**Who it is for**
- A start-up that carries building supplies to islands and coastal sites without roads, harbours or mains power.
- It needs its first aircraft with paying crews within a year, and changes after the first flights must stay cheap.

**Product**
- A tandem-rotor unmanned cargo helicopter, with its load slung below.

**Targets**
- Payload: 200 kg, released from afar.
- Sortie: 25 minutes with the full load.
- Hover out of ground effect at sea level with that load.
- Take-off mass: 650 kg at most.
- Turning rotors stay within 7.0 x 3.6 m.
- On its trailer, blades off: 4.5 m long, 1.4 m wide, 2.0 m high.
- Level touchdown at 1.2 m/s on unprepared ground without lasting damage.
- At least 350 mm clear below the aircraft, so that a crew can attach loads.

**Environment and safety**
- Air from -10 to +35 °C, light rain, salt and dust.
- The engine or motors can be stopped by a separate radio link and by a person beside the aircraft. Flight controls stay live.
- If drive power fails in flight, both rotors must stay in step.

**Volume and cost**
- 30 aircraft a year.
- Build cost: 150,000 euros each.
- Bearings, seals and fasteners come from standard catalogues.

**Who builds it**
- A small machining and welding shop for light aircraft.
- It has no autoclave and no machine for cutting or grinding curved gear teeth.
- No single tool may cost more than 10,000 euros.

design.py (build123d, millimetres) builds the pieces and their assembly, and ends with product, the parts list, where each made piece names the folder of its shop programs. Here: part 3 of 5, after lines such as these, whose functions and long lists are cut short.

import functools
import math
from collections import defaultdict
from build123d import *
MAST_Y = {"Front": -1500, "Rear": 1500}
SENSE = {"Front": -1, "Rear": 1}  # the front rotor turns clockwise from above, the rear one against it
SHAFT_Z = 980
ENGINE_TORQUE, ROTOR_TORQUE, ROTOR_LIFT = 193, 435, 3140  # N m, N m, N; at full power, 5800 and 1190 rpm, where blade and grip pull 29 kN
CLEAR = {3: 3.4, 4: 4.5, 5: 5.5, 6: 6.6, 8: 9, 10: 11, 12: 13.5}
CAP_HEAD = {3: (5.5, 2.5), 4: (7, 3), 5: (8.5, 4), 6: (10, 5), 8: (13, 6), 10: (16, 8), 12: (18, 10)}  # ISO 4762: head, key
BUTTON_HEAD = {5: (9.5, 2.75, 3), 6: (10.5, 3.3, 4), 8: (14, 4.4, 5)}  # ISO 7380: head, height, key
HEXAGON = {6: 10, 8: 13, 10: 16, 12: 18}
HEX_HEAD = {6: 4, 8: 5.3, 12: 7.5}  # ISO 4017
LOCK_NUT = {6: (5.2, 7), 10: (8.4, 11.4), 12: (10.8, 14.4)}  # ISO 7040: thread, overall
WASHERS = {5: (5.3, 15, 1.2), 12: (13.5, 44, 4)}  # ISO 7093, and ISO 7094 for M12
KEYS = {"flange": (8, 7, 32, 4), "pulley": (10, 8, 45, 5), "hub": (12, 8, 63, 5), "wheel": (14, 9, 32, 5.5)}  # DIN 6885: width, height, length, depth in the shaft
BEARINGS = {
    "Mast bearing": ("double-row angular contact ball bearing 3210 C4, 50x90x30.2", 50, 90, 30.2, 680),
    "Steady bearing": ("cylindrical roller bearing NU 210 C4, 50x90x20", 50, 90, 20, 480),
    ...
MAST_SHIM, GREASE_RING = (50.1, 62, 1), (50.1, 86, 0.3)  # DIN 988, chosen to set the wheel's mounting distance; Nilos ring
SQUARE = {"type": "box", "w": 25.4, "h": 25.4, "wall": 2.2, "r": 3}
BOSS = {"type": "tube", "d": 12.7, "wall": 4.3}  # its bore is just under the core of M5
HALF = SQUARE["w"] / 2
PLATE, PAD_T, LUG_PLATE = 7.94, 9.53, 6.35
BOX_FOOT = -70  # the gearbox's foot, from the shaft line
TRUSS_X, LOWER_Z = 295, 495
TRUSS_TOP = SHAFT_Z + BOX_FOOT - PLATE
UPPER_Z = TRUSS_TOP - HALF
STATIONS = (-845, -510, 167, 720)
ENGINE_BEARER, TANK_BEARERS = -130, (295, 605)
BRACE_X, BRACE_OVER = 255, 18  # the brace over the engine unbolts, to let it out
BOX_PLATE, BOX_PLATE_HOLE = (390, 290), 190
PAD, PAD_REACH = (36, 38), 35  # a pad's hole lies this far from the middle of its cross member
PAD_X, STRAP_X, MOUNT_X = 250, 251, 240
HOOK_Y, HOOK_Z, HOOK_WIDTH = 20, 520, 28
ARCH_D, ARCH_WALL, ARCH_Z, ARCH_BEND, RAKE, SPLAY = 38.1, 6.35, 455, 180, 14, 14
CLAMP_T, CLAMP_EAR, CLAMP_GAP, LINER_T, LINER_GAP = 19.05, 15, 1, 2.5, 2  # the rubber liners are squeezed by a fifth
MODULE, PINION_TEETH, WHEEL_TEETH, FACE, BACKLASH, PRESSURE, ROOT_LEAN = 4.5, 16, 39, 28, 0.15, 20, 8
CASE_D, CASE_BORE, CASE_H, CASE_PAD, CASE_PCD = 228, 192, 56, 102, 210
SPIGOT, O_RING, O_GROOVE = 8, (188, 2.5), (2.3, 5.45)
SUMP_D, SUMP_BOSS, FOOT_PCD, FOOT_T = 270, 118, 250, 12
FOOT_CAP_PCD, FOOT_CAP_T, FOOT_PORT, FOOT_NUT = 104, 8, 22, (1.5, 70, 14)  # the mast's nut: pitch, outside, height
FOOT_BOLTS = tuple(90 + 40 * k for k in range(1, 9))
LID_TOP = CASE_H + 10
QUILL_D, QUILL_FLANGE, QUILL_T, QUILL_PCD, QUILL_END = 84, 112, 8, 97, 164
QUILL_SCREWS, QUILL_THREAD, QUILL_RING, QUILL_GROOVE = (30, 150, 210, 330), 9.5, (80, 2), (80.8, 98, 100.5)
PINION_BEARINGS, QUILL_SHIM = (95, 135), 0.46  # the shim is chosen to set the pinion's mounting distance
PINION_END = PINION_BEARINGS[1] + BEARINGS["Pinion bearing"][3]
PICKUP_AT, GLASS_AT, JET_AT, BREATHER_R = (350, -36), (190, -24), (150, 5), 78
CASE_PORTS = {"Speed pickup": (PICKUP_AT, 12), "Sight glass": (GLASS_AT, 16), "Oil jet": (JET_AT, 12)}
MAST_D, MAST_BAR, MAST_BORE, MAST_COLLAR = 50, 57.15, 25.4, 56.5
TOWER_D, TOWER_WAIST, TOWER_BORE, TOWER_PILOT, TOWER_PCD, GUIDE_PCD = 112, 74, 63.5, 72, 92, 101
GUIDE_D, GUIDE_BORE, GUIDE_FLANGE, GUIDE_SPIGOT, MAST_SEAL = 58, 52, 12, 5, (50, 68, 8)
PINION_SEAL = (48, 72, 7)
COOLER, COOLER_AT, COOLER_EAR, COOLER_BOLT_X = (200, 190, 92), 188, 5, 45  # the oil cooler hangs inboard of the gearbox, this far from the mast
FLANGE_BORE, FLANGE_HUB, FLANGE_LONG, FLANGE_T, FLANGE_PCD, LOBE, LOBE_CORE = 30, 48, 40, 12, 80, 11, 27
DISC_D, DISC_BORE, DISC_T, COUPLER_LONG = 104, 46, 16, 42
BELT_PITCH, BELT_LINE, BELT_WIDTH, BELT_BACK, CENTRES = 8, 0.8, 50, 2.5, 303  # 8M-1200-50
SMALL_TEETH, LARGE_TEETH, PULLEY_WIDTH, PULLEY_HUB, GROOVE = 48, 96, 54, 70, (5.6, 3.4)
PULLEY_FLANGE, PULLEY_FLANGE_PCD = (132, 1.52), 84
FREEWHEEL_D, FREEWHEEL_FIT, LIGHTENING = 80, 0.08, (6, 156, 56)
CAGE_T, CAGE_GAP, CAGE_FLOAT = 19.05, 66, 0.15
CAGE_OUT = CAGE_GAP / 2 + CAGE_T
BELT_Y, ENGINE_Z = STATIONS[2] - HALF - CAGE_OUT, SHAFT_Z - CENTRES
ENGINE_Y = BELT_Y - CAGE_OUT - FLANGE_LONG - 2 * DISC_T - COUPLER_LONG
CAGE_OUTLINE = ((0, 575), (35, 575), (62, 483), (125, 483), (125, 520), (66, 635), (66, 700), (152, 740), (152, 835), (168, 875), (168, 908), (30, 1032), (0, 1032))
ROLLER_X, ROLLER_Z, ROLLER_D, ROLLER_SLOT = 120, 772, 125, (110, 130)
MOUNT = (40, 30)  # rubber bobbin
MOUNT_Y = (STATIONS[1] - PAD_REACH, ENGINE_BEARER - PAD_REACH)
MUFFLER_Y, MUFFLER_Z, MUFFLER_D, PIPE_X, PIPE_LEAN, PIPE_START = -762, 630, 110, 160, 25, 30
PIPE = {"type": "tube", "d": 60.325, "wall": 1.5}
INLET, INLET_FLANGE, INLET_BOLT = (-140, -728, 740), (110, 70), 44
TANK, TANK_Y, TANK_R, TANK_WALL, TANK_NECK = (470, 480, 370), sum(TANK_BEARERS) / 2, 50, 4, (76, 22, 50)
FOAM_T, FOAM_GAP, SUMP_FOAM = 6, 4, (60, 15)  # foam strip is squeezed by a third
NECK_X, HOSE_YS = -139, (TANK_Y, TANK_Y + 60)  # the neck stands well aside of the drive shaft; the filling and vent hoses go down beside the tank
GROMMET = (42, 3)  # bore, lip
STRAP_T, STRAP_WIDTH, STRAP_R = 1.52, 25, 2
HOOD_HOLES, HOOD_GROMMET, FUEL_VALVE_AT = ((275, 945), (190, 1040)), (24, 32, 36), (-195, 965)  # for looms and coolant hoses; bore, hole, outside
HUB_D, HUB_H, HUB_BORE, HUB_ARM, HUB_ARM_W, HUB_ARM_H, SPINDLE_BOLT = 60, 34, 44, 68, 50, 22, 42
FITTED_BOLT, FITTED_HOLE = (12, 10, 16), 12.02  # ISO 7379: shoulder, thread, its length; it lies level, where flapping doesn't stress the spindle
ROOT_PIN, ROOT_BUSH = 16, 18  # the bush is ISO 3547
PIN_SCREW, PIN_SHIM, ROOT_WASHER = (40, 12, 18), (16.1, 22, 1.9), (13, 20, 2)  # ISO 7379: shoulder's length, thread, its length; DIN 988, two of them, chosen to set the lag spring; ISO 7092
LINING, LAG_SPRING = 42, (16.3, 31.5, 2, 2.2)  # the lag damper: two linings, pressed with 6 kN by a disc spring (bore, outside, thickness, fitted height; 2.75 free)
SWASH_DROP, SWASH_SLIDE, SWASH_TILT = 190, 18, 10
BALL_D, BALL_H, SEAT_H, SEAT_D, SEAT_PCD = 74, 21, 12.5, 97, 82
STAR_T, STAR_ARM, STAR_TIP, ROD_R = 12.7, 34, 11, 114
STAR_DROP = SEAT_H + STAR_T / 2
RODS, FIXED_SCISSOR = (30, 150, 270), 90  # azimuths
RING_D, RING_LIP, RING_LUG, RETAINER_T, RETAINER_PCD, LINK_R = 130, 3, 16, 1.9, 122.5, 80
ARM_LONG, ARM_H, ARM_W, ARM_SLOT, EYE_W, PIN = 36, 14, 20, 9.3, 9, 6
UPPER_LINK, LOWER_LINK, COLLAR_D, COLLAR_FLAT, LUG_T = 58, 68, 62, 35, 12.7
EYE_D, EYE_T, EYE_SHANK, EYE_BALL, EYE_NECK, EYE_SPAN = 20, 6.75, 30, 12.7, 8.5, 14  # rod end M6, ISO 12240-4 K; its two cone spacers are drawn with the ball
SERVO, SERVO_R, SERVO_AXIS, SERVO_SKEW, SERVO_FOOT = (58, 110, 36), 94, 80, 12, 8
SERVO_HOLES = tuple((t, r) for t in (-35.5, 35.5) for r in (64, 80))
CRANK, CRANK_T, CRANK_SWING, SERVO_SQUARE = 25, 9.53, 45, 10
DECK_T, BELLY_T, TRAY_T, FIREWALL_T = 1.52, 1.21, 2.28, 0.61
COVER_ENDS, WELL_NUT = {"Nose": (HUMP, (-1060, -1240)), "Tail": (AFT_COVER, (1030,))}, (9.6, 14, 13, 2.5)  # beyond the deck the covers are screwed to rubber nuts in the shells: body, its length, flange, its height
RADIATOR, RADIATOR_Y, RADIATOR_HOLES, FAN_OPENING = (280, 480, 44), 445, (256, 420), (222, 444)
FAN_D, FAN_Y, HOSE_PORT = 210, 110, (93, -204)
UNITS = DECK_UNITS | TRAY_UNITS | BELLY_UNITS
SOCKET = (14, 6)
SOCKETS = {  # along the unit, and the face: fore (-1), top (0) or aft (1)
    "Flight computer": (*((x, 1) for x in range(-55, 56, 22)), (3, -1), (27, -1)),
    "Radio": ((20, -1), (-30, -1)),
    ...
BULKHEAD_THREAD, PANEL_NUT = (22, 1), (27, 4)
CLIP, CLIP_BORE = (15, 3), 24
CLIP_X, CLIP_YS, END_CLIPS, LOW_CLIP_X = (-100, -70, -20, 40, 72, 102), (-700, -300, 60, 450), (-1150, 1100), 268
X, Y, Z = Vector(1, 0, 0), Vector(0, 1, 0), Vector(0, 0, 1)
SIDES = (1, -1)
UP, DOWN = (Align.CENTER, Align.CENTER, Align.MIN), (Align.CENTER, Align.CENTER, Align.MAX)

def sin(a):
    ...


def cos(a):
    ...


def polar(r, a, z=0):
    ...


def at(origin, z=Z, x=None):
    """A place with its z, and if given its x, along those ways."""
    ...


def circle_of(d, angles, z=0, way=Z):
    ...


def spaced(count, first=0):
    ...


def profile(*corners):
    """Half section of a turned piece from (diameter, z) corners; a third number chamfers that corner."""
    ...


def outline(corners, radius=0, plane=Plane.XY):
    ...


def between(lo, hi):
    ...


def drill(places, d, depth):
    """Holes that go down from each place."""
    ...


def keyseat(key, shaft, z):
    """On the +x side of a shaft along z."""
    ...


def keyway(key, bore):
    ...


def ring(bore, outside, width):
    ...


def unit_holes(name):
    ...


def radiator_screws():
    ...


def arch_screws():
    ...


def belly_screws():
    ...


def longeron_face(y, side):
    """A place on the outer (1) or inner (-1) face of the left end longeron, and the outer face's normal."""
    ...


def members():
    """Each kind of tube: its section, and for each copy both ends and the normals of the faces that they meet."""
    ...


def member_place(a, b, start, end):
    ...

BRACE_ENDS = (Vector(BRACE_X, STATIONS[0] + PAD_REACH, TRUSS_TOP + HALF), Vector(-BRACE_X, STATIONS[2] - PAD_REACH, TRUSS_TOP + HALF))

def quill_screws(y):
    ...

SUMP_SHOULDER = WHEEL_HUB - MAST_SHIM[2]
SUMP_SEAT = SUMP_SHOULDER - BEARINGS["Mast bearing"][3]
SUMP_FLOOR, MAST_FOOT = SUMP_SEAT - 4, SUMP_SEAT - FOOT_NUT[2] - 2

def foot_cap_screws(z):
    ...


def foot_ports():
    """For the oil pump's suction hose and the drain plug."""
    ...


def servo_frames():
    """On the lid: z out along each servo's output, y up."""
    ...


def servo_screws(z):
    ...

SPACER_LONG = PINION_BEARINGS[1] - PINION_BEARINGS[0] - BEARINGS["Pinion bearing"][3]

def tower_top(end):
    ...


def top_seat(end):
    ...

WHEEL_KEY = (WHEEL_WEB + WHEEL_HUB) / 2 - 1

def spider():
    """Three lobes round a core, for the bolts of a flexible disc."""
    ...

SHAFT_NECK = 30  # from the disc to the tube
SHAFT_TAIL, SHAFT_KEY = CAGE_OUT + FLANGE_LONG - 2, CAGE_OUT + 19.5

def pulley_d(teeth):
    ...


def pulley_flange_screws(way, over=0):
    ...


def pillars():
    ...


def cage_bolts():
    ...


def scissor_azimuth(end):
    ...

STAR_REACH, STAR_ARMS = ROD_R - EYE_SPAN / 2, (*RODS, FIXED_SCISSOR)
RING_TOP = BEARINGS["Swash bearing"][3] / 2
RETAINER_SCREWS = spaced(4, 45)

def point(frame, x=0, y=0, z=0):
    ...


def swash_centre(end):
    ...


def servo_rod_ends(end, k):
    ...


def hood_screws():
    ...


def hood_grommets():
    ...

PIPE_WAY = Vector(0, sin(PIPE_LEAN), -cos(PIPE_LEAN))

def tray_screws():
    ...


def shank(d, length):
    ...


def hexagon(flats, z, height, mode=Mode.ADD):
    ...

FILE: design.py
def make_cap_screw(d, length):
    head, key = CAP_HEAD[d]
    with BuildPart() as part:
        shank(d, length)
        revolve(profile((0, 0), (head, 0), (head, d, d / 10), (0, d)), Axis.Z)
        hexagon(key, 0.45 * d, d, Mode.SUBTRACT)
    return part.part


def make_button_screw(d, length):
    head, high, key = BUTTON_HEAD[d]
    with BuildPart() as part:
        shank(d, length)
        revolve(profile((0, 0), (head, 0), (head, 0.15 * high), (0.88 * head, 0.45 * high), (0.45 * head, high), (0, high)), Axis.Z)
        hexagon(key, 0.4 * high, high, Mode.SUBTRACT)
    return part.part


def make_set_screw(d, length):
    with BuildPart() as part:
        shank(d, length)
        hexagon(d / 2, -0.4 * length, length, Mode.SUBTRACT)
    return part.part


def make_fitted_bolt():
    shoulder, d, long = FITTED_BOLT
    with BuildPart() as part:
        shank(d, HUB_ARM_W + long)
        Cylinder(shoulder / 2, HUB_ARM_W, align=DOWN)
        revolve(profile((0, 0), (18, 0), (18, 9, 1), (0, 9)), Axis.Z)
        hexagon(6, 4, 6, Mode.SUBTRACT)
    return part.part


def make_root_pin():
    """A shoulder screw. Its shoulder and the shims set the disc spring that presses the fork onto the friction washers."""
    long, d, tail = PIN_SCREW
    with BuildPart() as part:
        shank(d, long + tail)
        Cylinder(ROOT_PIN / 2 - 0.02, long, align=DOWN)
        revolve(profile((0, 0), (24, 0), (24, 11, 1), (0, 11)), Axis.Z)
        hexagon(8, 5, 7, Mode.SUBTRACT)
    return part.part


def make_mast_plug():
    """It keeps rain out of the hollow mast, and so out of the gearbox."""
    with BuildPart() as part:
        revolve(profile((0, -14), (MAST_BORE, -14, 1), (MAST_BORE, 0), (34, 0), (34, 4, 1.5), (0, 4)), Axis.Z)
    return part.part


def make_lag_spring():
    bore, outside, thick, high = LAG_SPRING
    with BuildPart() as part:
        revolve(profile((bore, high - thick), (outside, 0), (outside, thick), (bore, high)), Axis.Z)
    return part.part


def make_bolt(d, length):
    with BuildPart() as part:
        shank(d, length)
        hexagon(HEXAGON[d], 0, HEX_HEAD[d])
    return part.part


def make_lock_nut(d):
    thread, overall = LOCK_NUT[d]
    with BuildPart() as part:
        hexagon(HEXAGON[d], 0, thread)
        Cylinder(0.46 * HEXAGON[d], overall, align=UP)
        Hole(d / 2)
    return part.part


def make_thin_nut(d):
    with BuildPart() as part:
        hexagon(HEXAGON[d], 0, d / 2)
        Hole(d / 2)
    return part.part


def make_clinch_nut():
    with BuildPart() as part:
        revolve(profile((5, -0.9), (6.4, -0.9), (6.4, 0), (8.7, 0), (8.7, 2), (5, 2)), Axis.Z)
    return part.part


def make_well_nut():
    d, long, flange, high = WELL_NUT
    with BuildPart() as part:
        revolve(profile((5, -high - long), (d, -high - long, 0.5), (d, -high), (flange, -high), (flange, 0), (5, 0)), Axis.Z)
    return part.part


def make_pin(length):
    with BuildPart() as part:
        revolve(profile((0, 0), (PIN, 0, 0.6), (PIN, length, 0.6), (0, length)), Axis.Z)
    return part.part


def make_key(key):
    """On the floor of its seat, as a shaft along z has it on its +x side."""
    width, height, length, _ = KEYS[key]
    with BuildPart() as part:
        with BuildSketch(Plane((0, 0, 0), x_dir=Z, z_dir=X)):
            SlotOverall(length, width)
        extrude(amount=height)
    return part.part


def make_bearing_ring(name, inner):
    _, bore, outside, width, _ = BEARINGS[name]
    race = bore + 0.35 * (outside - bore)
    with BuildPart() as part:
        revolve(profile((bore, 0, 0.3), (race, 0), (race, width), (bore, width, 0.3)) if inner else profile((race + 0.1, 0), (outside, 0, 0.3), (outside, width, 0.3), (race + 0.1, width)), Axis.Z)
    return part.part


def make_lip_seal(bore, outside, width):
    with BuildPart() as part:
        revolve(profile((bore, 0), (outside, 0, 0.5), (outside, width, 0.5), (bore + 4, width), (bore + 4, 3), (bore, 1.5)), Axis.Z)
    return part.part


def make_o_ring(bore, cord):
    with BuildPart() as part:
        Torus((bore + cord) / 2, cord / 2)
    return part.part


def make_plug(d, length, head, high):
    """A fitting that screws into a port."""
    with BuildPart() as part:
        shank(d, length)
        hexagon(head, 0, 5)
        Cylinder(0.4 * head, high, align=UP)
    return part.part


def make_rod_end_housing():
    """Its bolt runs along x, its shank along z."""
    with BuildPart() as part:
        Cylinder(EYE_D / 2, EYE_T, rotation=(0, 90, 0))
        revolve(profile((0, 8), (EYE_T - 0.5, 8), (10, 13), (10, EYE_SHANK), (0, EYE_SHANK)), Axis.Z)
        Sphere(EYE_BALL / 2 + 0.03, mode=Mode.SUBTRACT)
        drill([Pos(0, 0, EYE_SHANK)], 6, 16)
    return part.part


def make_rod_end_ball():
    with BuildPart() as part:
        Sphere(EYE_BALL / 2)
        Cylinder(EYE_NECK / 2, EYE_SPAN)
        Hole(3.02)
    return part.part


def make_eye_bolt(length):
    with BuildPart() as part:
        Cylinder(7, EYE_W, rotation=(0, 90, 0))
        Cylinder(3, length, align=UP)
        Cylinder(PIN / 2 + 0.02, EYE_W, rotation=(0, 90, 0), mode=Mode.SUBTRACT)
    return part.part


def make_servo_case():
    wide, high, deep = SERVO
    with BuildPart() as part:
        add(between((-wide / 2, -SERVO_AXIS, -deep), (wide / 2, high - SERVO_AXIS, 0)))
        fillet(edges().filter_by(Axis.Z).group_by(Axis.Y)[-1], 6)
        add(between((-wide / 2 - 12, -SERVO_AXIS, -deep), (wide / 2 + 12, SERVO_FOOT - SERVO_AXIS, -7)))
        with Locations(at((0, high - SERVO_AXIS, -deep / 2), Y)):
            Cylinder(6, 6, align=UP)
        drill([Pos(0, 0, 0)], 16.06, 20)
        drill([at((t, SERVO_FOOT - SERVO_AXIS, r - SERVO_R), Y) for t, r in SERVO_HOLES], CLEAR[5], SERVO_FOOT)
    return part.part


CRANK_AT = STAR_REACH - CRANK_T - SERVO_R


def make_servo_output():
    with BuildPart() as part:
        revolve(profile((0, -19.9), (16, -19.9), (16, 0.1), (22, 0.1), (22, CRANK_AT), (0, CRANK_AT)), Axis.Z)
        Box(SERVO_SQUARE, SERVO_SQUARE, CRANK_AT + CRANK_T - 0.3, align=UP)
        drill([Pos(0, 0, CRANK_AT + CRANK_T)], 5, 15)
    return part.part


def make_flexible_disc():
    with BuildPart() as part:
        revolve(profile((DISC_BORE, 0), (DISC_D, 0, 2), (DISC_D, DISC_T, 2), (DISC_BORE, DISC_T)), Axis.Z)
        drill(circle_of(FLANGE_PCD, spaced(6), DISC_T), 8.2, DISC_T)
    return part.part


def make_freewheel():
    """Drawn as one piece, locked as it is under power; it lets the rotors overrun a stopped engine"""
    bore, w = BEARINGS["Pulley bearing"][1], PULLEY_WIDTH / 2 + 2
    with BuildPart() as part:
        revolve(profile((bore + 0.03, -PULLEY_HUB / 2), (FLANGE_HUB, -PULLEY_HUB / 2), (FLANGE_HUB, -w), (FREEWHEEL_D, -w, 0.5), (FREEWHEEL_D, w, 0.5), (FLANGE_HUB, w), (FLANGE_HUB, PULLEY_HUB / 2), (bore + 0.03, PULLEY_HUB / 2)), Axis.Z)
        keyway("pulley", bore)
        keyseat("pulley", FREEWHEEL_D, 0)
    return part.part


def belt_side(grow):
    """The belt's outline at that height over the pulleys' tips: round both, and past the roller on the slack side."""
    wheels = [(Vector(0, ENGINE_Z), pulley_d(SMALL_TEETH) / 2 + grow), (Vector(ROLLER_X, ROLLER_Z), grow - ROLLER_D / 2 - BELT_BACK - 0.04), (Vector(0, SHAFT_Z), pulley_d(LARGE_TEETH) / 2 + grow)]
    spans = []
    for (p, r), (q, s) in zip(wheels, wheels[1:] + wheels[:1]):
        way, lean = (q - p).normalized(), (r - s) / (q - p).length
        normal = way * lean + Vector(way.Y, -way.X) * math.sqrt(1 - lean ** 2)
        spans.append((p + normal * r, q + normal * s))
    with BuildSketch() as sketch:
        with BuildLine():
            for (a, b), (c, _) in zip(spans, spans[1:] + spans[:1]):
                Line(a, b)
                TangentArc(b, c, tangent=b - a)
        make_face()
    return sketch.sketch


def make_belt():
    """Drawn without its teeth"""
    with BuildPart() as part:
        extrude(belt_side(0.02 + BELT_BACK), BELT_WIDTH / 2, both=True)
        extrude(belt_side(0.02), BELT_WIDTH, both=True, mode=Mode.SUBTRACT)
    return part.part


def make_roller():
    w = BELT_WIDTH / 2 + 1
    with BuildPart() as part:
        revolve(profile((24.1, -w - 3), (ROLLER_D + 10, -w - 3), (ROLLER_D + 10, -w - 1), (ROLLER_D, -w), (ROLLER_D, w), (ROLLER_D + 10, w + 1), (ROLLER_D + 10, w + 3), (24.1, w + 3)), Axis.Z)
    return part.part


def make_roller_sleeve():
    w, out = BELT_WIDTH / 2 + 4.1, CAGE_GAP / 2
    with BuildPart() as part:
        revolve(profile((12.1, -out), (28, -out), (28, -w), (24, -w), (24, w), (28, w), (28, out), (12.1, out)), Axis.Z)
    return part.part


FOOT_Z = LOWER_Z + HALF + MOUNT[1]
CYLINDERS = ((1, -235), (1, -375), (-1, -270), (-1, -410))
HEADER = (192, -585, -104)


def inlet_flange(centre, thick):
    wide, high = INLET_FLANGE
    return between(centre + (-wide / 2, 0, -high / 2), centre + (wide / 2, thick, high / 2))

def make_engine():
    """About its output flange: clutch bell, crankcase, generator, four cylinders, and what its maker fits round them."""
    inlet = Vector(INLET) - (0, ENGINE_Y, ENGINE_Z)
    with BuildPart() as part:
        revolve(profile((0, 34), (120, 34), (190, 70), (190, 115), (170, 115), (170, 610, 10), (0, 610)), Axis.Z)
        part.part = Rot(90, 0, 0) * part.part
        with BuildSketch(Plane.XZ.offset(115)):
            RectangleRounded(200, 230, 35)
        extrude(amount=440)
        for side, y in CYLINDERS:
            with Locations(at((side * 95, y, 0), X * side)):
                Cylinder(48, 125, align=UP)
                with Locations(*((0, 0, 18 + 22 * k) for k in range(5))):
                    Cylinder(64, 6)
            with BuildSketch(Plane(at((side * 215, y, 0), X * side))):
                RectangleRounded(128, 128, 20)
            extrude(amount=55)
            with Locations(at((0, y, 140), X * side)):
                Cylinder(19, 240, align=UP)
            with Locations((side * 242, y, 60)):
                Cylinder(22, 104, align=UP)
            with Locations((side * HEADER[0], y, HEADER[2])):
                Cylinder(17, 80, align=UP)
        for side, y in CYLINDERS[::2]:  # lagged exhaust headers, their cross pipe and riser
            with Locations(at((side * HEADER[0], y + 22, HEADER[2]), -Y)):
                Cylinder(19, y + 22 - HEADER[1], align=UP)
        with Locations(at((0, *HEADER[1:]), X)):
            Cylinder(22, 2 * HEADER[0] + 48)
        with Locations((inlet.X, *HEADER[1:])):
            Cylinder(20, inlet.Z - HEADER[2], align=UP)
        with Locations(at((0, -190, 140), -Y)):  # plenum and throttle body
            Cylinder(45, 250, align=UP)
            Cylinder(32, 305, align=UP)
        add(between((25, -482, 122), (75, -448, 162)))  # throttle actuator
        add(between((-170, -565, 105), (36, -490, 190)))  # charge cooler
        add(between((95, -550, -40), (150, -490, 40)))  # oil cooler
        with Locations(at((inlet.X, -545, inlet.Z), -Y)):  # turbocharger
            Cylinder(52, 90, align=UP)
            Cylinder(30, -545 - inlet.Y, align=UP)
        with Locations(at((-213, -520, 105), -Y)):  # air filter
            Cylinder(45, 110, align=UP)
        add(inlet_flange(inlet, 18))
        for y in MOUNT_Y:
            y -= ENGINE_Y
            add(between((-MOUNT_X - 18, y - 18, FOOT_Z - ENGINE_Z), (MOUNT_X + 18, y + 18, FOOT_Z - ENGINE_Z + 12)))
            add(between((-55, y - 14, FOOT_Z - ENGINE_Z + 6), (55, y + 14, -60)))
            drill([Pos(side * MOUNT_X, y, FOOT_Z - ENGINE_Z + 12) for side in SIDES], CLEAR[8], 12)
        drill([at((0, -34, 0), Y)], 40.06, 50)
        drill([at(inlet + X * (side * INLET_BOLT), -Y) for side in SIDES], 8, 18)
    return part.part


def make_engine_output():
    with BuildPart() as part:
        extrude(spider(), FLANGE_T)
        revolve(profile((0, FLANGE_T), (FLANGE_HUB, FLANGE_T), (FLANGE_HUB, 33.9), (40, 33.9), (40, 83.9), (0, 83.9)), Axis.Z)
        drill(circle_of(FLANGE_PCD, spaced(3), FLANGE_T), 8, FLANGE_T)
        drill([at((0, 0, 0), -Z)], 24, 4)
    return part.part


def make_muffler():
    inlet = Vector(INLET) - (0, MUFFLER_Y, MUFFLER_Z)
    with BuildPart() as part:
        Cylinder(MUFFLER_D / 2, 440, rotation=(0, 90, 0))
        add(inlet_flange(inlet, -8))
        add(between(inlet + (-32, -68, -32), inlet + (32, -1, 32)))
        with Locations((inlet.X, 0, 0)):
            Cylinder(30, inlet.Z, align=UP)
        with Locations(at((PIPE_X, 0, 0), PIPE_WAY)):
            Cylinder(PIPE["d"] / 2 + 2, 70, align=UP)
        drill([at(X * PIPE_X + PIPE_WAY * 70, PIPE_WAY)], PIPE["d"] + 0.1, 70 - PIPE_START)
        drill([at(inlet + X * (side * INLET_BOLT), Y) for side in SIDES], CLEAR[8], 8)
    return part.part


def make_bobbin(size, d, depth):
    """A rubber mount with a stud below and a socket above."""
    with BuildPart() as part:
        Cylinder(size[0] / 2, size[1], align=UP)
        shank(d, 10)
        drill([Pos(0, 0, size[1])], d, depth)
    return part.part


def make_strap_foam():
    """Round a shoulder of the tank, at its free thickness: the strap squeezes it by a third."""
    outside = 2 * (TANK_R + FOAM_GAP)
    with BuildPart() as part:
        revolve(profile(*((d, side * STRAP_WIDTH / 2) for d, side in ((outside - 2 * FOAM_T, -1), (outside, -1), (outside, 1), (outside - 2 * FOAM_T, 1)))), Axis.Z, 90)
    return part.part


def make_sump_foam():
    with BuildPart() as part:
        Box(*SUMP_FOAM, FOAM_T, align=UP)
    return part.part


def make_arch_liner():
    """In half a clamp, at its free thickness; it damps the gear and keeps the arch from fretting"""
    outside = ARCH_D + 2 * LINER_GAP
    sleeve = ring(outside - 2 * LINER_T, outside, CLAMP_T)
    with BuildPart() as part:
        add(sleeve)
        split(bisect_by=Plane.XZ.offset(-2), keep=Keep.BOTTOM)
    return part.part


def make_fuel_pump():
    """Its spigot is barbed under the grommet."""
    spigot_, under = GROMMET[0] + 0.8, -TANK_WALL - 2 * GROMMET[1]
    with BuildPart() as part:
        revolve(profile((0, -TANK[2] - 32), (40, -TANK[2] - 32, 3), (40, -TANK[2] + 110), (14, -TANK[2] + 120), (14, under - 6), (spigot_ - 2, under - 6), (spigot_ + 2, under), (spigot_, under),
                        (spigot_, 0), (72, 0), (72, 12, 2), (0, 12)), Axis.Z)
    return part.part


def make_tank_grommet():
    (bore, lip), waist = GROMMET, TANK_NECK[2] + 0.6
    with BuildPart() as part:
        revolve(profile((bore, -TANK_WALL - lip), (waist - 1, -TANK_WALL - lip), (waist + 2, -TANK_WALL), (waist, -TANK_WALL), (waist, 0), (waist + 10, 0), (waist + 10, lip, 1), (bore, lip, 1)), Axis.Z)
    return part.part


def make_radiator():
    """On the deck; its two fans and its hose ports hang through the opening."""
    with BuildPart() as part:
        Box(*RADIATOR, align=UP)
        with Locations(*((0, way * FAN_Y, -45) for way in SIDES)):
            Cylinder(FAN_D / 2, 45, align=UP)
            Cylinder(FAN_D / 2 - 6, 20, align=UP, mode=Mode.SUBTRACT)
            Cylinder(40, 22, align=UP)
        with Locations(*((side * HOSE_PORT[0], HOSE_PORT[1], 0) for side in SIDES)):
            Cylinder(13, 30, align=DOWN)
        drill([at((x, y - RADIATOR_Y, 0), -Z) for x, y in radiator_screws()], 5, 13)
    return part.part


COOLER_TOP, COOLER_BOLT_Y = UPPER_Z - HALF - COOLER_EAR, BOX_PLATE[1] / 2 - HALF + PAD_REACH


def cooler_ports():
    """Suction, delivery and the socket."""
    low = COOLER_TOP - COOLER[2] + 12
    return at((FOOT_PORT, COOLER_AT, low), -Y), Pos(-75, COOLER_AT + 25, COOLER_TOP), at((0, COOLER_AT + COOLER[1], COOLER_TOP - 40), Y)


def make_oil_cooler():
    """About the mast, at its height over the floor; its fan blows downward."""
    wide, long, high = COOLER
    with BuildPart() as part:
        add(between((-wide / 2, COOLER_AT, COOLER_TOP - high), (wide / 2, COOLER_AT + long, COOLER_TOP)))
        fillet(edges().filter_by(Axis.Z), 8)
        add(between((-COOLER_BOLT_X - 14, COOLER_BOLT_Y - 14, COOLER_TOP), (COOLER_BOLT_X + 14, COOLER_AT + 35, COOLER_TOP + COOLER_EAR)))
        with Locations((0, COOLER_AT + long - 80, COOLER_TOP - high)):
            Cylinder(72, 25, align=UP, mode=Mode.SUBTRACT)
            Cylinder(28, 25, align=UP)
        with Locations(*cooler_ports()):
            Cylinder(SOCKET[0] / 2, SOCKET[1], align=UP)
        drill([Pos(side * COOLER_BOLT_X, COOLER_BOLT_Y, COOLER_TOP + COOLER_EAR) for side in SIDES], CLEAR[8], COOLER_EAR)
    return part.part


def socket_places(name):
    _, deep, high = UNITS[name][0]
    return [at((x, face * deep / 2, high / 2), Y * face) if face else Pos(x, 0, high) for x, face in SOCKETS[name]]


def make_unit(name):
    """A cased unit with tapped holes in its base, and a socket for each cable; their keys are left out"""
    size = UNITS[name][0]
    with BuildPart() as part:
        Box(*size, align=UP)
        fillet(edges().filter_by(Axis.Z), 6)
        chamfer(faces().sort_by(Axis.Z)[-1].edges(), 2)
        with Locations(*socket_places(name)):
            Cylinder(SOCKET[0] / 2, SOCKET[1], align=UP)
        drill([at((x, y, 0), -Z) for x, y in unit_holes(name)], 5, 13)
    return part.part


def make_cargo_hook():
    with BuildPart() as part:
        extrude(outline(((-50, -62), (50, -62), (50, 0), (20, 26), (-20, 26), (-50, 0)), 8, Plane.YZ), HOOK_WIDTH / 2, both=True)
        extrude(outline(((-20, -108), (20, -108), (20, -55), (-20, -55)), 9, Plane.YZ), 8, both=True)
        extrude(outline(((-10, -96), (10, -96), (10, -70), (-10, -70)), 8, Plane.YZ), 9, both=True, mode=Mode.SUBTRACT)
        Cylinder(6.05, HOOK_WIDTH, rotation=(0, 90, 0), mode=Mode.SUBTRACT)
    return part.part


BULKHEAD_BODY = 40


def make_bulkhead(boss, high):
    """Switches, aerials and fuel fittings: a flange on one side of the sheet, a threaded body on the other."""
    d = BULKHEAD_THREAD[0]
    with BuildPart() as part:
        revolve(profile((0, -BULKHEAD_BODY), (d - 3, -BULKHEAD_BODY), (d - 3, -14), (d, -14), (d, 0), (d + 7, 0), (d + 7, 2), (boss, 2), (boss, high, 1), (0, high)), Axis.Z)
    return part.part


def make_panel_nut():
    with BuildPart() as part:
        hexagon(PANEL_NUT[0], 0, PANEL_NUT[1])
        Hole(BULKHEAD_THREAD[0] / 2)
    return part.part


def make_grommet(bore, hole, outside, sheet):
    with BuildPart() as part:
        revolve(profile((bore, -2), (outside, -2, 0.8), (outside, 0), (hole, 0), (hole, sheet), (outside, sheet), (outside, sheet + 2, 0.8), (bore, sheet + 2)), Axis.Z)
    return part.part


CLIP_EYE = CLIP[1] + CLIP_BORE / 2


def make_loom_clip():
    """A base with a tie; the looms run along y."""
    with BuildPart() as part:
        Box(CLIP[0], *CLIP, align=UP)
        with Locations(at((0, 0, CLIP_EYE), Y)):
            Cylinder(CLIP_BORE / 2 + 1.3, 4.8)
            Cylinder(CLIP_BORE / 2 - 0.1, 4.8, mode=Mode.SUBTRACT)
    return part.part


# ================================================================ layout: where each copy sits, on which body, and in what order
PLACES, BODIES = defaultdict(list), defaultdict(list, frame=[])
JOINS, JOINTS, LOOPS, COUPLES, STOPS, DRIVES, GROUPS, ORDER = [], [], [], [], [], [], [], []


def xyz(v):
    return [round(c, 4) + 0.0 for c in Vector(v)]


def axis_of(place):
    return Plane(place).z_dir


def copy(piece, place, body="frame"):
    PLACES[piece].append(place)
    BODIES[body].append(f"{piece}-{len(PLACES[piece])}")
    return BODIES[body][-1]


def step(steps, copies, way=None, travel=60):
    """way: the way it comes from, or a list of moves from its place outward."""
    move = {} if way is None else {"path": [xyz(m) for m in way]} if isinstance(way, list) else {"from": xyz(Vector(way).normalized()), "travel": travel}
    steps.append({"put": [copies] if isinstance(copies, str) else list(copies), **move})
    return copies


def put(steps, piece, place, way=None, travel=60, body="frame"):
    return step(steps, copy(piece, place, body), way, travel)


def placed(piece, y, z):
    return next(f"{piece}-{k}" for k, place in enumerate(PLACES[piece], 1) if math.dist(tuple(place.position)[1:], (y, z)) < 0.01)


def group(name):
    GROUPS.append({"group": name, "steps": []})
    return GROUPS[-1]["steps"]


def screws(steps, piece, places, body="frame", travel=None):
    """Fasteners that go in along their own axes; those without a lock nut get thread locker."""
    batches = defaultdict(list)
    for place in places:
        batches[tuple(xyz(axis_of(place)))].append(copy(piece, place, body))
    for way, copies in batches.items():
        step(steps, copies, way, travel or (int(piece.rpartition("x")[2]) + 2 if "x" in piece else 20))
    return [c for copies in batches.values() for c in copies]


def side_screws(steps, piece, places, body, travel):
    """Fasteners round a shaft: each comes from its own side, then goes in along its axis."""
    for place in places:
        put(steps, piece, place, [axis_of(place) * travel, X * math.copysign(450, place.position.X)], body=body)


def join(kind, a, *others):
    JOINS.extend([a, b, kind] for b in others)


def joint(name, kind, on, where, axis, **more):
    JOINTS.append({"name": name, "type": kind, "on": on, "moves": name, "at": xyz(where), "axis": xyz(axis), **more})


def bearing(steps, name, place, way, inner_body, outer_body, shaft=None, case=None, travel=60):
    rings = step(steps, (copy(f"{name} inner", place, inner_body), copy(f"{name} outer", place, outer_body)), way, travel)
    for ring_, seat in zip(rings, (shaft, case)):
        if seat:
            join("press", ring_, seat)
    return rings


def key(steps, kind, frame, shaft, z, body, way=None):
    return put(steps, f"{kind.capitalize()} key", frame * Pos(shaft / 2 - KEYS[kind][3], 0, z), way or Plane(frame).x_dir, 15, body)


def end_clip(side, k):
    return side * longeron_face(END_CLIPS[k], 0)[0].X, END_CLIPS[k]


def clips():
    """Where the looms are tied: on the upper longerons, across the front of the truss, along the floor and on the way to each gearbox."""
    top = [(x, STATIONS[0]) for x in CLIP_X] + [(side * TRUSS_X, y) for side in SIDES for y in CLIP_YS] + [end_clip(1, 0), end_clip(1, 1), end_clip(-1, 1)]
    floor = [(side * LOW_CLIP_X, y) for side in SIDES for y in (*STATIONS[:2], ENGINE_BEARER)]
    return [Vector(*p, TRUSS_TOP) for p in top] + [Vector(*p, LOWER_Z + HALF) for p in floor]


def lay_truss():
    made = defaultdict(list)

    def tubes(name, way, pick=slice(None), travel=60):
        for line in members()[name][1][pick]:
            piece = "Cage member" if name == "Cross member" and line[0].Y == STATIONS[2] else name
            made[name].append(put(ORDER, piece, member_place(*line), (way(line) if callable(way) else way) if ORDER else None, travel))
        return made[name]

    def carrier(p):
        """The square tube on whose face a point lies."""
        def gap(line):
            way = (line[1] - line[0]).normalized()
            return (line[0] + way * min(max((p - line[0]).dot(way), 0), (line[1] - line[0]).length) - p).length
        return [c for name, copies in made.items() if members()[name][0] is SQUARE for c, line in zip(copies, members()[name][1]) if HALF - 0.5 < gap(line) < HALF + 0.6 or gap(line) < 0.01]

    def pad(hole, way, flush):
        """It stands out that way from a tube, flush with the face of that normal."""
        root = Vector(hole) - way * (PAD_REACH - HALF)
        join("weld", put(ORDER, "Pad", at(root + flush * (HALF - PAD_T), flush, way.cross(flush)), flush, 40), *carrier(root))

    own_way = lambda line: line[1] - line[0]
    tubes("Cross member", Z, slice(0, 1))
    tubes("Longeron", lambda line: X * line[0].X, slice(0, 2))
    tubes("Cross member", Z, slice(1, 7))
    tubes("Tray rail", -Y)
    for x, y in arch_screws() + belly_screws():
        pad((x, y, LOWER_Z), Y * math.copysign(1, y - min(STATIONS, key=lambda s: abs(s - y))), -Z)
    for side in SIDES:
        for y in MOUNT_Y:
            pad((side * MOUNT_X, y, LOWER_Z), -Y, Z)
        for y, way in zip(TANK_BEARERS, SIDES):
            pad((side * STRAP_X, y + way * PAD_REACH, LOWER_Z), Y * way, Z)
        lug = put(ORDER, "Hook lug", at((HOOK_WIDTH / 2 if side > 0 else -HOOK_WIDTH / 2 - LUG_PLATE, HOOK_Y, HOOK_Z), X, Y), Z)
        join("weld", lug, *carrier(Vector(0, ENGINE_BEARER + HALF, LOWER_Z)), *carrier(Vector(0, STATIONS[2] - HALF, LOWER_Z)))
    for x, y in tray_screws():
        pad((x, y, LOWER_Z), X * math.copysign(1, x), Z)
    for name in ("Front floor diagonal", "Engine floor diagonal", "Post", "Front diagonal", "Engine diagonal", "Tank diagonal", "Frame diagonal"):
        tubes(name, Z)
    tubes("Longeron", Z, slice(2, 4))
    tubes("Cross member", Z, slice(7, None))
    for x, z in cage_bolts():
        join("weld", put(ORDER, "Cage bush", at((x, STATIONS[2] - HALF, z), Y), Y, 30), *carrier(Vector(x, STATIONS[2], z)))
    for end, mast_y in MAST_Y.items():
        longerons = tubes(f"{end} longeron", Y * mast_y)
        tubes(f"{end} end member", Z)
        tubes(f"{end} bearer", Z)
        tubes(f"{end} top diagonal", Z)
        tubes(f"{end} inner strut", -Z)
        tubes(f"{end} strut", -Z)
        for side in SIDES:
            pad(point(end_frame(end), side * COOLER_BOLT_X, COOLER_BOLT_Y, UPPER_Z), Plane(end_frame(end)).y_dir, -Z)
        join("weld", put(ORDER, "Gearbox plate", Pos(0, mast_y, TRUSS_TOP) * Rot(0, 0, 180 * (mast_y > 0)), Z), *longerons, *made[f"{end} end member"], *made[f"{end} bearer"])
    for post, line in zip(tubes("Deck post", Z), members()["Deck post"][1]):
        join("weld", put(ORDER, "Post cap", Pos(line[1]), Z), post)
    for p, way in zip(BRACE_ENDS, (Y, -Y)):
        pad((p.X, p.Y, UPPER_Z), way, Z)
    for x, z in hood_screws():
        pad((x, STATIONS[2], z), X * math.copysign(1, x * (TRUSS_TOP - z)), Y)
    for name, (section, _) in members().items():
        if section is BOSS:
            tubes(name, own_way)
    for name, copies in made.items():
        for c, line in zip(copies, members()[name][1]):
            if name != "Longeron":
                join("weld", c, *{other: 0 for p in line[:2] for other in carrier(p) if other != c})
    for p in clips():
        way = [Z * 10, X * -math.copysign(50, p.X), Y * -900] if p.Y == STATIONS[0] and p.Z < UPPER_Z else Z
        join("glue", put(ORDER, "Loom clip", Pos(p), way, 30), *carrier(p))


def lay_flange(steps, frame, body, key_way=None):
    """A keyed drive flange on a shaft's end; z of the frame points out from the bearing."""
    key(steps, "flange", frame, FLANGE_BORE, SHAFT_KEY - CAGE_OUT, body, key_way)
    put(steps, "Drive flange", frame, axis_of(frame), 45, body)
    lay_end_bolt(steps, frame * Pos(0, 0, FLANGE_LONG), body)
    return frame * Pos(0, 0, FLANGE_LONG)


def lay_end_bolt(steps, face, body):
    """It is fitted with thread locker, and carries no torque."""
    put(steps, "End washer", face, axis_of(face), 20, body)
    screws(steps, "Bolt M12x25", [face * Pos(0, 0, WASHERS[12][2])], body)


def disc_bolts(steps, face, body, toward):
    """Three of a disc's bolts: into the flange whose face this is (-1), or into the one beyond the disc (1)."""
    places = circle_of(FLANGE_PCD, spaced(3), DISC_T) if toward < 0 else circle_of(FLANGE_PCD, spaced(3, 60), 0, -Z)
    side_screws(steps, "Bolt M8x30", [face * p for p in places], body, 31)


def firewall_frame():
    return at((0, STATIONS[2] + HALF + FIREWALL_T, 0), -Y, X)


def lay_fuel_valve():
    screws(ORDER, "Fuel valve", [firewall_frame() * Pos(*FUEL_VALVE_AT, FIREWALL_T)], travel=BULKHEAD_BODY + 4)
    screws(ORDER, "Panel nut", [firewall_frame() * at(FUEL_VALVE_AT, -Z)], travel=BULKHEAD_BODY + 4)


def lay_belt_stage():
    """Returns the faces of its three flanges."""
    steps = group("belt stage")
    lower, upper = at((0, BELT_Y, ENGINE_Z), Y, Z), at((0, BELT_Y, SHAFT_Z), Y, Z)
    plate = {way: at((0, BELT_Y + way * CAGE_GAP / 2, 0), Y * way, X * -way) for way in SIDES}
    shafts = {}

    def pulley_flange(steps, way):
        put(steps, "Pulley flange", lower * at((0, 0, way * PULLEY_WIDTH / 2), Z * way), Y * way, 90, "engine")
        screws(steps, "Button screw M5x12", [lower * p for p in pulley_flange_screws(way, PULLEY_FLANGE[1])], "engine")

    for name, frame, body in (("Lower", lower, "engine"), ("Upper", upper, "shaft line")):
        aside = group(f"{name.lower()} pulley")
        shafts[body] = put(aside, f"{name} shaft", frame, body=body)
        key(aside, "pulley", frame, BEARINGS["Pulley bearing"][1], 0, body)
        hub = put(aside, "Small pulley" if name == "Lower" else "Freewheel", frame, Y, 100, body)
        if name == "Upper":
            key(aside, "pulley", frame, FREEWHEEL_D, 0, body)
            join("press", put(aside, "Large pulley", frame, Y, 100, body), hub)
        else:
            pulley_flange(aside, 1)
    GROUPS.append(GROUPS.pop(-3))

    def seat_bearings(way, case):
        for z, body in ((ENGINE_Z, "engine"), (SHAFT_Z, "shaft line")):
            bearing(steps, "Pulley bearing", at((0, BELT_Y + way * PULLEY_HUB / 2, z), Y * way), Y * way, body, "frame", shafts[body], case)

    def pillar_screws(way):
        screws(steps, "Screw M8x35", [at((x, BELT_Y + way * CAGE_OUT, z), Y * way) for x, z in pillars()])

    rear = put(steps, "Cage plate", plate[1])
    seat_bearings(1, rear)
    step(steps, [copy("Pillar", at((x, BELT_Y - CAGE_GAP / 2, z), Y)) for x, z in pillars()], -Y)
    pillar_screws(1)
    step(steps, "@lower pulley", -Y, 130)
    step(steps, "@upper pulley", -Y, 130)
    put(steps, "Belt", at((0, BELT_Y, 0), -Y, X), -Y, 130)
    pulley_flange(steps, -1)
    roller = at((ROLLER_X, BELT_Y, ROLLER_Z), Y)
    step(steps, (copy("Roller sleeve", roller), copy("Roller", roller, "roller")), X, 120)
    seat_bearings(-1, put(steps, "Cage plate", plate[-1], -Y, 70))
    pillar_screws(-1)
    screws(steps, "Screw M12x120", [at((ROLLER_X, BELT_Y - CAGE_OUT, ROLLER_Z), -Y)])
    screws(steps, "Lock nut M12", [at((ROLLER_X, BELT_Y + CAGE_OUT, ROLLER_Z), Y)])
    jacks = [BELT_Y + way * (CAGE_GAP + CAGE_T) / 2 for way in SIDES]  # they set the belt's tension
    screws(steps, "Thin nut M6", [at((CAGE_OUTLINE[7][0], y, ROLLER_Z), X) for y in jacks])
    screws(steps, "Bolt M6x40", [at((ROLLER_X + 6 + 40, y, ROLLER_Z), X) for y in jacks])
    faces_ = {"engine": lay_flange(steps, at((0, BELT_Y - CAGE_OUT, ENGINE_Z), -Y, Z), "engine")}
    lay_end_bolt(steps, at((0, BELT_Y + CAGE_OUT, ENGINE_Z), Y), "engine")
    for end, mast_y in MAST_Y.items():
        way = math.copysign(1, mast_y)
        faces_[end] = lay_flange(steps, at((0, BELT_Y + way * CAGE_OUT, SHAFT_Z), Y * way, Z), "shaft line")
    put(steps, "Flexible disc", faces_["engine"], -Y, 30, "engine")
    disc_bolts(steps, faces_["engine"], "engine", -1)

    step(ORDER, "@belt stage", [Y * -25, Z * 700])
    wall = firewall_frame()
    put(ORDER, "Firewall", wall, [Y * 60, Z * 600])
    screws(ORDER, "Screw M8x45", [at((x, STATIONS[2] + HALF + FIREWALL_T, z), Y) for x, z in cage_bolts()])
    steps = group("firewall hood")
    put(steps, "Firewall hood", wall)
    step(steps, [copy("Firewall grommet", wall * Pos(*p)) for p in hood_grommets()], Y, 20)
    step(ORDER, "@firewall hood", [Y * 60, Z * 720])
    screws(ORDER, "Button screw M8x12", [wall * at(p, -Z) for p in hood_screws()])
    joint("engine", "hinge", "frame", lower.position, -Y)
    joint("shaft line", "hinge", "frame", upper.position, -Y)
    joint("roller", "hinge", "frame", roller.position, -Y)
    COUPLES.append({"follows": "shaft line", "drive": "engine", "between": ["Large pulley-1", "Small pulley-1"], "belt": "Belt-1"})
    COUPLES.append({"follows": "roller", "drive": "engine", "between": ["Roller-1", "Small pulley-1"], "belt": "Belt-1", "crossed": True})
    return faces_


def lay_engine(face):
    feet = [(side * MOUNT_X, y) for y in MOUNT_Y for side in SIDES]
    step(ORDER, [copy("Engine mount", Pos(x, y, LOWER_Z + HALF)) for x, y in feet], Z, 20)
    steps, near = group("coupler"), face * Pos(0, 0, DISC_T) * Rot(0, 0, 60)
    far = near * Pos(0, 0, COUPLER_LONG)
    put(steps, "Coupler", near, body="engine")
    put(steps, "Flexible disc", far, -Y, 30, "engine")
    disc_bolts(steps, far, "engine", -1)
    steps = group("power unit")
    unit = step(steps, (copy("Engine", Pos(0, ENGINE_Y, ENGINE_Z)), copy("Engine output", far * Pos(0, 0, DISC_T) * Rot(0, 0, 60), "engine")))
    step(steps, "@coupler", Y, 30)
    screws(steps, "Bolt M8x30", [far * p for p in circle_of(FLANGE_PCD, spaced(3, 60), 0, -Z)], "engine", 80)
    aside = group("exhaust")
    GROUPS.append(GROUPS.pop(-2))
    muffler = put(aside, "Muffler", Pos(0, MUFFLER_Y, MUFFLER_Z))
    join("weld", put(aside, "Tailpipe", at(Vector(PIPE_X, MUFFLER_Y, MUFFLER_Z) + PIPE_WAY * PIPE_START, PIPE_WAY, Y), PIPE_WAY), muffler)
    step(steps, "@exhaust", -Y, 150)
    screws(steps, "Screw M8x20", [at(Vector(INLET) + (side * INLET_BOLT, -8, 0), -Y) for side in SIDES])
    step(ORDER, "@power unit", [Y * -12, Z * 700])
    screws(ORDER, "Screw M8x20", [Pos(x, y, FOOT_Z + 12) for x, y in feet])
    disc_bolts(ORDER, face, "engine", 1)
    steps, brace = group("top brace"), at(BRACE_ENDS[0], BRACE_ENDS[1] - BRACE_ENDS[0], Z) * Pos(0, 0, -BRACE_OVER)
    join("weld", put(steps, "Top brace", brace), *step(steps, [copy("Cage bush", Pos(p - Z * HALF)) for p in BRACE_ENDS], Z, 30))
    step(ORDER, "@top brace", Z, 400)
    screws(ORDER, "Screw M8x35", [Pos(p + Z * HALF) for p in BRACE_ENDS])
    DRIVES.append({"joint": "engine", "by": list(unit), "rated": ENGINE_TORQUE, "peak": 200, "speed": 5800 * 6, "brake": False})


def lay_tank():
    floor = LOWER_Z + HALF
    steps = group("fuel tank")
    tank = put(steps, "Tank", Pos(0, TANK_Y, floor))
    neck = Pos(NECK_X, TANK_Y, floor + TANK[2] + TANK_NECK[1])
    join("press", put(steps, "Tank grommet", neck, Z, 20), tank, put(steps, "Fuel pump", neck * Pos(0, 0, GROMMET[1]), Z, 400))
    for y, way in zip(TANK_BEARERS, SIDES):
        join("glue", put(ORDER, "Sump foam", at((0, y + way * HALF, LOWER_Z + 2), Y * way), [Y * way * 20, Z * 600]), placed("Cross member", y, LOWER_Z))
    step(ORDER, "@fuel tank", Z, 720)
    for y, way in zip(TANK_BEARERS, SIDES):
        steps, place = group(f"strap at {y}"), Pos(0, y + way * PAD_REACH, floor)
        strap = put(steps, "Tank strap", place)
        for side in SIDES:
            join("glue", put(steps, "Strap foam", place * at((side * (TANK[0] / 2 - TANK_R), 0, TANK[2] - TANK_R), Y * -side, X * side), -Z - X * side), strap)
        step(ORDER, f"@strap at {y}", Z, 720)
        screws(ORDER, "Button screw M8x12", [Pos(side * STRAP_X, y + way * PAD_REACH, floor + STRAP_T) for side in SIDES])
    for y in HOSE_YS:
        join("glue", put(ORDER, "Loom clip", at((HALF - TRUSS_X, y, UPPER_Z), X, Y), [X * 3, Z * 400]), "Longeron-4")


def lay_gearbox(end):
    """Returns the face of its pinion's flange. The foot cap, the tower's foot and the flange's end washer are bedded in flange sealant."""
    rotor, tag = f"{end.lower()} rotor", end.lower()
    level = Pos(0, MAST_Y[end], SHAFT_Z)
    case, spin = level * Rot(0, 0, 180 * (end == "Rear")), level * Rot(0, 0, 90)
    out = Plane(case).y_dir
    phase = 180 / PINION_TEETH if end == "Front" else 180  # a tooth of one gear lies in a gap of the other
    tooth = Vector(sin(phase), 0, cos(phase))

    steps = group(f"{tag} mast")
    shaft = put(steps, f"{end} mast", spin, body=rotor)
    key(steps, "wheel", spin, MAST_D, WHEEL_KEY, rotor)
    wheel = put(steps, "Bevel wheel", spin, -Z, 70, rotor)
    join("press", wheel, shaft)

    steps = group(f"{tag} quill")
    along = at(level.position, out, tooth)
    quill = put(steps, "Quill", at(level.position, out))
    put(steps, "Quill O-ring", along * Pos(0, 0, sum(QUILL_GROOVE[1:]) / 2), -out, 20)
    first, _ = bearing(steps, "Pinion bearing", along * Pos(0, 0, PINION_BEARINGS[0]), -out, "shaft line", "frame", None, quill)
    pinion = put(steps, "Bevel pinion", at(level.position, -out, tooth), -out, 110, "shaft line")
    join("press", first, pinion)
    put(steps, "Pinion spacer", along * Pos(0, 0, PINION_BEARINGS[1] - SPACER_LONG), out, 90, "shaft line")
    bearing(steps, "Pinion bearing", along * Pos(0, 0, PINION_BEARINGS[1]), out, "shaft line", "frame", pinion, quill)
    join("press", put(steps, "Pinion seal", along * Pos(0, 0, QUILL_END - 1 - PINION_SEAL[2]), out), quill)
    face = lay_flange(steps, along * Pos(0, 0, PINION_END), "shaft line", [tooth * 5, out * 50])

    steps = group(f"{tag} lid")
    put(steps, "Lid", level)
    put(steps, "O-ring", level * Pos(0, 0, CASE_H - sum(O_GROOVE) / 2), -Z, 20)
    tower_ = put(steps, f"{end} tower", level, Z, 30)
    screws(steps, "Screw M6x30", [level * p for p in circle_of(TOWER_PCD, spaced(6), CASE_H - SPIGOT, -Z)])
    screws(steps, "Breather", [level * Pos(polar(BREATHER_R, FIXED_SCISSOR - SERVO_SKEW, LID_TOP))])

    steps = group(f"{tag} guide")
    top = level * Pos(0, 0, tower_top(end))
    guide = put(steps, "Swash guide", top)
    join("press", put(steps, "Mast seal", top * Pos(0, 0, -4), -Z, 20), guide)

    steps = group(f"{tag} gearbox")
    sump = put(steps, "Sump", case)
    put(steps, "O-ring", level * Pos(0, 0, sum(O_GROOVE) / 2 - CASE_H), Z, 20)
    put(steps, "Gear case", case, Z, 30)
    screws(steps, "Screw M8x20", [case * p for p in circle_of(CASE_PCD, spaced(6), BOX_FOOT + 8.5, -Z)])
    step(steps, f"@{tag} mast", Z, 190)
    put(steps, "Mast shim", level * Pos(0, 0, SUMP_SHOULDER), -Z, 60, rotor)
    bearing(steps, "Mast bearing", level * Pos(0, 0, SUMP_SEAT), -Z, rotor, "frame", shaft, sump)
    screws(steps, "Mast nut", [level * at((0, 0, SUMP_SEAT), -Z)], rotor)
    put(steps, "Foot cap", case, -Z, 30)
    screws(steps, "Screw M6x20", [case * p for p in foot_cap_screws(SUMP_FLOOR - FOOT_CAP_T)])
    for piece, port in zip(("Oil union", "Drain plug"), foot_ports()):
        screws(steps, piece, [case * port])
    put(steps, "Quill shim", at(level.position + out * CASE_PAD, out), out, 20)
    step(steps, f"@{tag} quill", out, 60)
    side_screws(steps, "Screw M6x16", [case * at(p, Y) for p in quill_screws(CASE_PAD + QUILL_T)], "frame", 18)
    for piece, ((a, z), _) in CASE_PORTS.items():
        screws(steps, piece, [case * at(polar(CASE_D / 2 - 1.5, a, z), polar(1, a))], travel=25)
    step(steps, f"@{tag} lid", Z, 720)
    screws(steps, "Screw M8x25", [level * p for p in circle_of(CASE_PCD, spaced(6), LID_TOP)])
    put(steps, "Grease ring", level * Pos(0, 0, top_seat(end) - GREASE_RING[2]), Z, 400, rotor)
    bearing(steps, "Steady bearing", level * Pos(0, 0, top_seat(end)), Z, rotor, "frame", shaft, tower_, 400)  # packed with grease, since the oil doesn't climb the tower
    step(steps, f"@{tag} guide", Z, 380)
    for k, frame in enumerate(servo_frames(), 1):
        frame, body = level * frame, f"{tag} servo {k}"
        unit = step(steps, (copy("Servo", frame), copy("Servo output", frame, body)), Z, 400)
        put(steps, "Servo crank", frame * Pos(0, 0, CRANK_AT), axis_of(frame), 20, body)
        put(steps, "Wide washer", frame * Pos(0, 0, CRANK_AT + CRANK_T), axis_of(frame), 20, body)
        screws(steps, "Button screw M5x12", [frame * Pos(0, 0, CRANK_AT + CRANK_T + WASHERS[5][2])], body)
        joint(body, "hinge", "frame", frame.position, axis_of(frame), range=[-CRANK_SWING, CRANK_SWING])
        DRIVES.append({"joint": body, "by": list(unit), "rated": 25, "peak": 40, "speed": 150, "brake": False})
    screws(steps, "Screw M5x16", [level * p for p in servo_screws(LID_TOP + SERVO_FOOT)])
    put(steps, "Scissor lug", top * Pos(0, 0, GUIDE_FLANGE) * Rot(0, 0, FIXED_SCISSOR), Y)
    screws(steps, "Screw M6x25", [top * p for p in circle_of(GUIDE_PCD, (0, 180, 240, 300), GUIDE_FLANGE)])
    screws(steps, "Screw M6x35", [top * p for p in circle_of(GUIDE_PCD, (60, 120), GUIDE_FLANGE + LUG_T)])
    joint(rotor, "hinge", "frame", level.position, Z * SENSE[end])
    COUPLES.append({"follows": rotor, "drive": "shaft line", "ratio": PINION_TEETH / WHEEL_TEETH, "between": [wheel, pinion]})
    return face


def end_frame(end):
    """On the floor under a mast, with y toward the middle."""
    return Pos(0, MAST_Y[end], 0) * Rot(0, 0, 180 * (end == "Rear"))


def lay_oil_cooler(end):
    put(ORDER, "Oil cooler", end_frame(end), [Z * -20, Plane(end_frame(end)).y_dir * 30, Z * -400])
    screws(ORDER, "Screw M8x16", [end_frame(end) * at((side * COOLER_BOLT_X, COOLER_BOLT_Y, COOLER_TOP), -Z) for side in SIDES])


def lay_drive_shaft(end, near, far):
    """From the cage's flange to the gearbox's; then the gearbox slides onto it."""
    tag, out = end.lower(), axis_of(near)
    steps = group(f"{tag} drive shaft")
    shaft = put(steps, f"{end} drive tube", near * Pos(0, 0, DISC_T + SHAFT_NECK), body="shaft line")
    for face in (near, far):
        join("weld", put(steps, "Shaft end", face * Pos(0, 0, DISC_T) * Rot(0, 0, 60), -axis_of(face), 30, "shaft line"), shaft)
    for face in (near, far):
        put(steps, "Flexible disc", face, -axis_of(face), 30, "shaft line")
        disc_bolts(steps, face, "shaft line", 1)
    step(ORDER, f"@{tag} drive shaft", [out * 25, Z * 300])
    disc_bolts(ORDER, near, "shaft line", -1)
    step(ORDER, f"@{tag} gearbox", [out * 22, Z * 320])
    screws(ORDER, "Screw M8x20", [Pos(0, MAST_Y[end], SHAFT_Z) * Rot(0, 0, 180 * (end == "Rear")) * p for p in circle_of(FOOT_PCD, FOOT_BOLTS, BOX_FOOT + FOOT_T)])
    disc_bolts(ORDER, far, "shaft line", -1)


def lay_rod_end(steps, centre, bolt, way, body, ball_body, left=False):
    """Screwed onto a rod that lies that way from it, behind a lock nut. Returns the place of its screw."""
    housing = at(centre, way, bolt)
    nut, eye = ("Left-hand nut", "Left-hand rod end") if left else ("Thin nut M6", "Rod end")
    put(steps, nut, housing * Pos(0, 0, EYE_SHANK), -way, 20, body)
    step(steps, (copy(eye, housing, body), copy(f"{eye} ball", at(centre, bolt), ball_body)), -way, 20)
    return at(centre + bolt * (EYE_SPAN / 2), bolt)


def lay_link(name, piece, ends, bolts, bodies):
    """A rod with a ball at each end: it hangs on the first body and closes a loop with the second."""
    steps, way = group(name), (ends[1] - ends[0]).normalized()
    put(steps, piece, at((ends[0] + ends[1]) / 2, way), body=name)
    joint(name, "ball", bodies[0], ends[0], bolts[0], range={"tilt": [-15, 15], "lean": [-15, 15], "turn": [-60, 60]})
    LOOPS.append({"between": [name, bodies[1]], "at": xyz(ends[1]), "axis": xyz(bolts[1]), "type": "ball"})
    return [lay_rod_end(steps, p, bolt, way * side, name, body, piece == "Pitch rod" and side < 0) for p, bolt, side, body in zip(ends, bolts, SIDES, bodies)]


def lay_scissor(name, ball, a, link, on, ring_body):
    """An arm and an eye bolt that keep a ring of the swashplate in step with another body; link: from the ball to the arm."""
    out, side = polar(1, a), polar(1, a + 90)
    knee = ball + Z * link
    root, arm, eye = knee - out * ARM_LONG, f"{name} arm", f"{name} link"
    steps = group(name)
    lever = put(steps, "Scissor arm", at(root, Z, out), body=arm)
    put(steps, "Short eye bolt" if abs(link) == UPPER_LINK else "Long eye bolt", at(knee, Z * -link, side), out, 20, eye)
    join("press", put(steps, "Scissor pin", at(knee - side * (ARM_W / 2), side), side, 22, arm), lever)
    screw = lay_rod_end(steps, ball, out, Z * math.copysign(1, link), eye, ring_body)
    step(ORDER, f"@{name}", out, 100)
    join("press", put(ORDER, "Scissor pin", at(root - side * (ARM_W / 2), side), side, 22, arm), lever)
    screws(ORDER, "Button screw M6x25", [screw], ring_body)
    joint(arm, "hinge", on, root, side, range=[-30, 30])
    joint(eye, "hinge", arm, knee, side, range=[-35, 35])
    LOOPS.append({"between": [eye, ring_body], "at": xyz(ball), "axis": xyz(out), "type": "ball"})

def lay_swashplate(end):
    tag, centre = end.lower(), swash_centre(end)
    rotor, slide, fixed, turning = (f"{tag} {name}" for name in ("rotor", "swash slide", "swash tilt", "swash ring"))
    level, a = Pos(centre), scissor_azimuth(end)
    steps = group(turning)
    spun = level * Rot(0, 0, a)
    inner, _ = bearing(steps, "Swash bearing", level * Pos(0, 0, -RING_TOP), Z, fixed, turning, None, put(steps, "Rotating ring", spun, body=turning), 20)
    put(steps, "Retainer", spun * Pos(0, 0, RING_TOP), Z, 20, turning)
    screws(steps, "Screw M3x8", [spun * p for p in circle_of(RETAINER_PCD, RETAINER_SCREWS, RING_TOP + RETAINER_T)], turning)
    steps = group(f"{tag} swashplate")
    put(steps, "Swash star", level, body=fixed)
    lower = put(steps, "Swash seat", level * Rot(180, 0, 0), Z, 40, fixed)
    put(steps, "Swash ball", level, Z, 50, slide)
    step(steps, f"@{turning}", Z, 40)
    join("press", inner, lower, put(steps, "Swash seat", level, Z, 40, fixed))
    screws(steps, "Screw M4x35", [level * p for p in circle_of(SEAT_PCD, spaced(6), SEAT_H)], fixed)
    step(ORDER, f"@{tag} swashplate", Z, 300)
    joint(slide, "slide", "frame", centre, Z, range=[-17, 17])
    joint(fixed, "ball", slide, centre, Z, range={"tilt": [-SWASH_TILT, SWASH_TILT], "lean": [-SWASH_TILT, SWASH_TILT], "turn": [-3, 3]})
    joint(turning, "hinge", fixed, centre, Z * SENSE[end])
    lay_scissor(f"{tag} fixed scissor", centre + polar(ROD_R, FIXED_SCISSOR, -STAR_DROP), FIXED_SCISSOR, -LOWER_LINK, "frame", fixed)
    for k, azimuth in enumerate(RODS):
        name, bodies = f"{tag} servo rod {k + 1}", (f"{tag} servo {k + 1}", fixed)
        heads = lay_link(name, f"{end} servo rod", servo_rod_ends(end, k), (polar(1, azimuth - SERVO_SKEW), polar(1, azimuth)), bodies)
        step(ORDER, f"@{name}", polar(1, azimuth), 100)
        for head, body in zip(heads, bodies):
            screws(ORDER, "Button screw M6x25", [head], body)
    collar = Pos(0, 0, UPPER_LINK) * spun
    put(ORDER, "Scissor collar", collar, Z, 220, rotor)
    screws(ORDER, "Screw M6x20", [collar * at((-COLLAR_FLAT, 0, 0), -X)], rotor)
    lay_scissor(f"{tag} drive scissor", centre + polar(LINK_R, a), a, UPPER_LINK, rotor, turning)
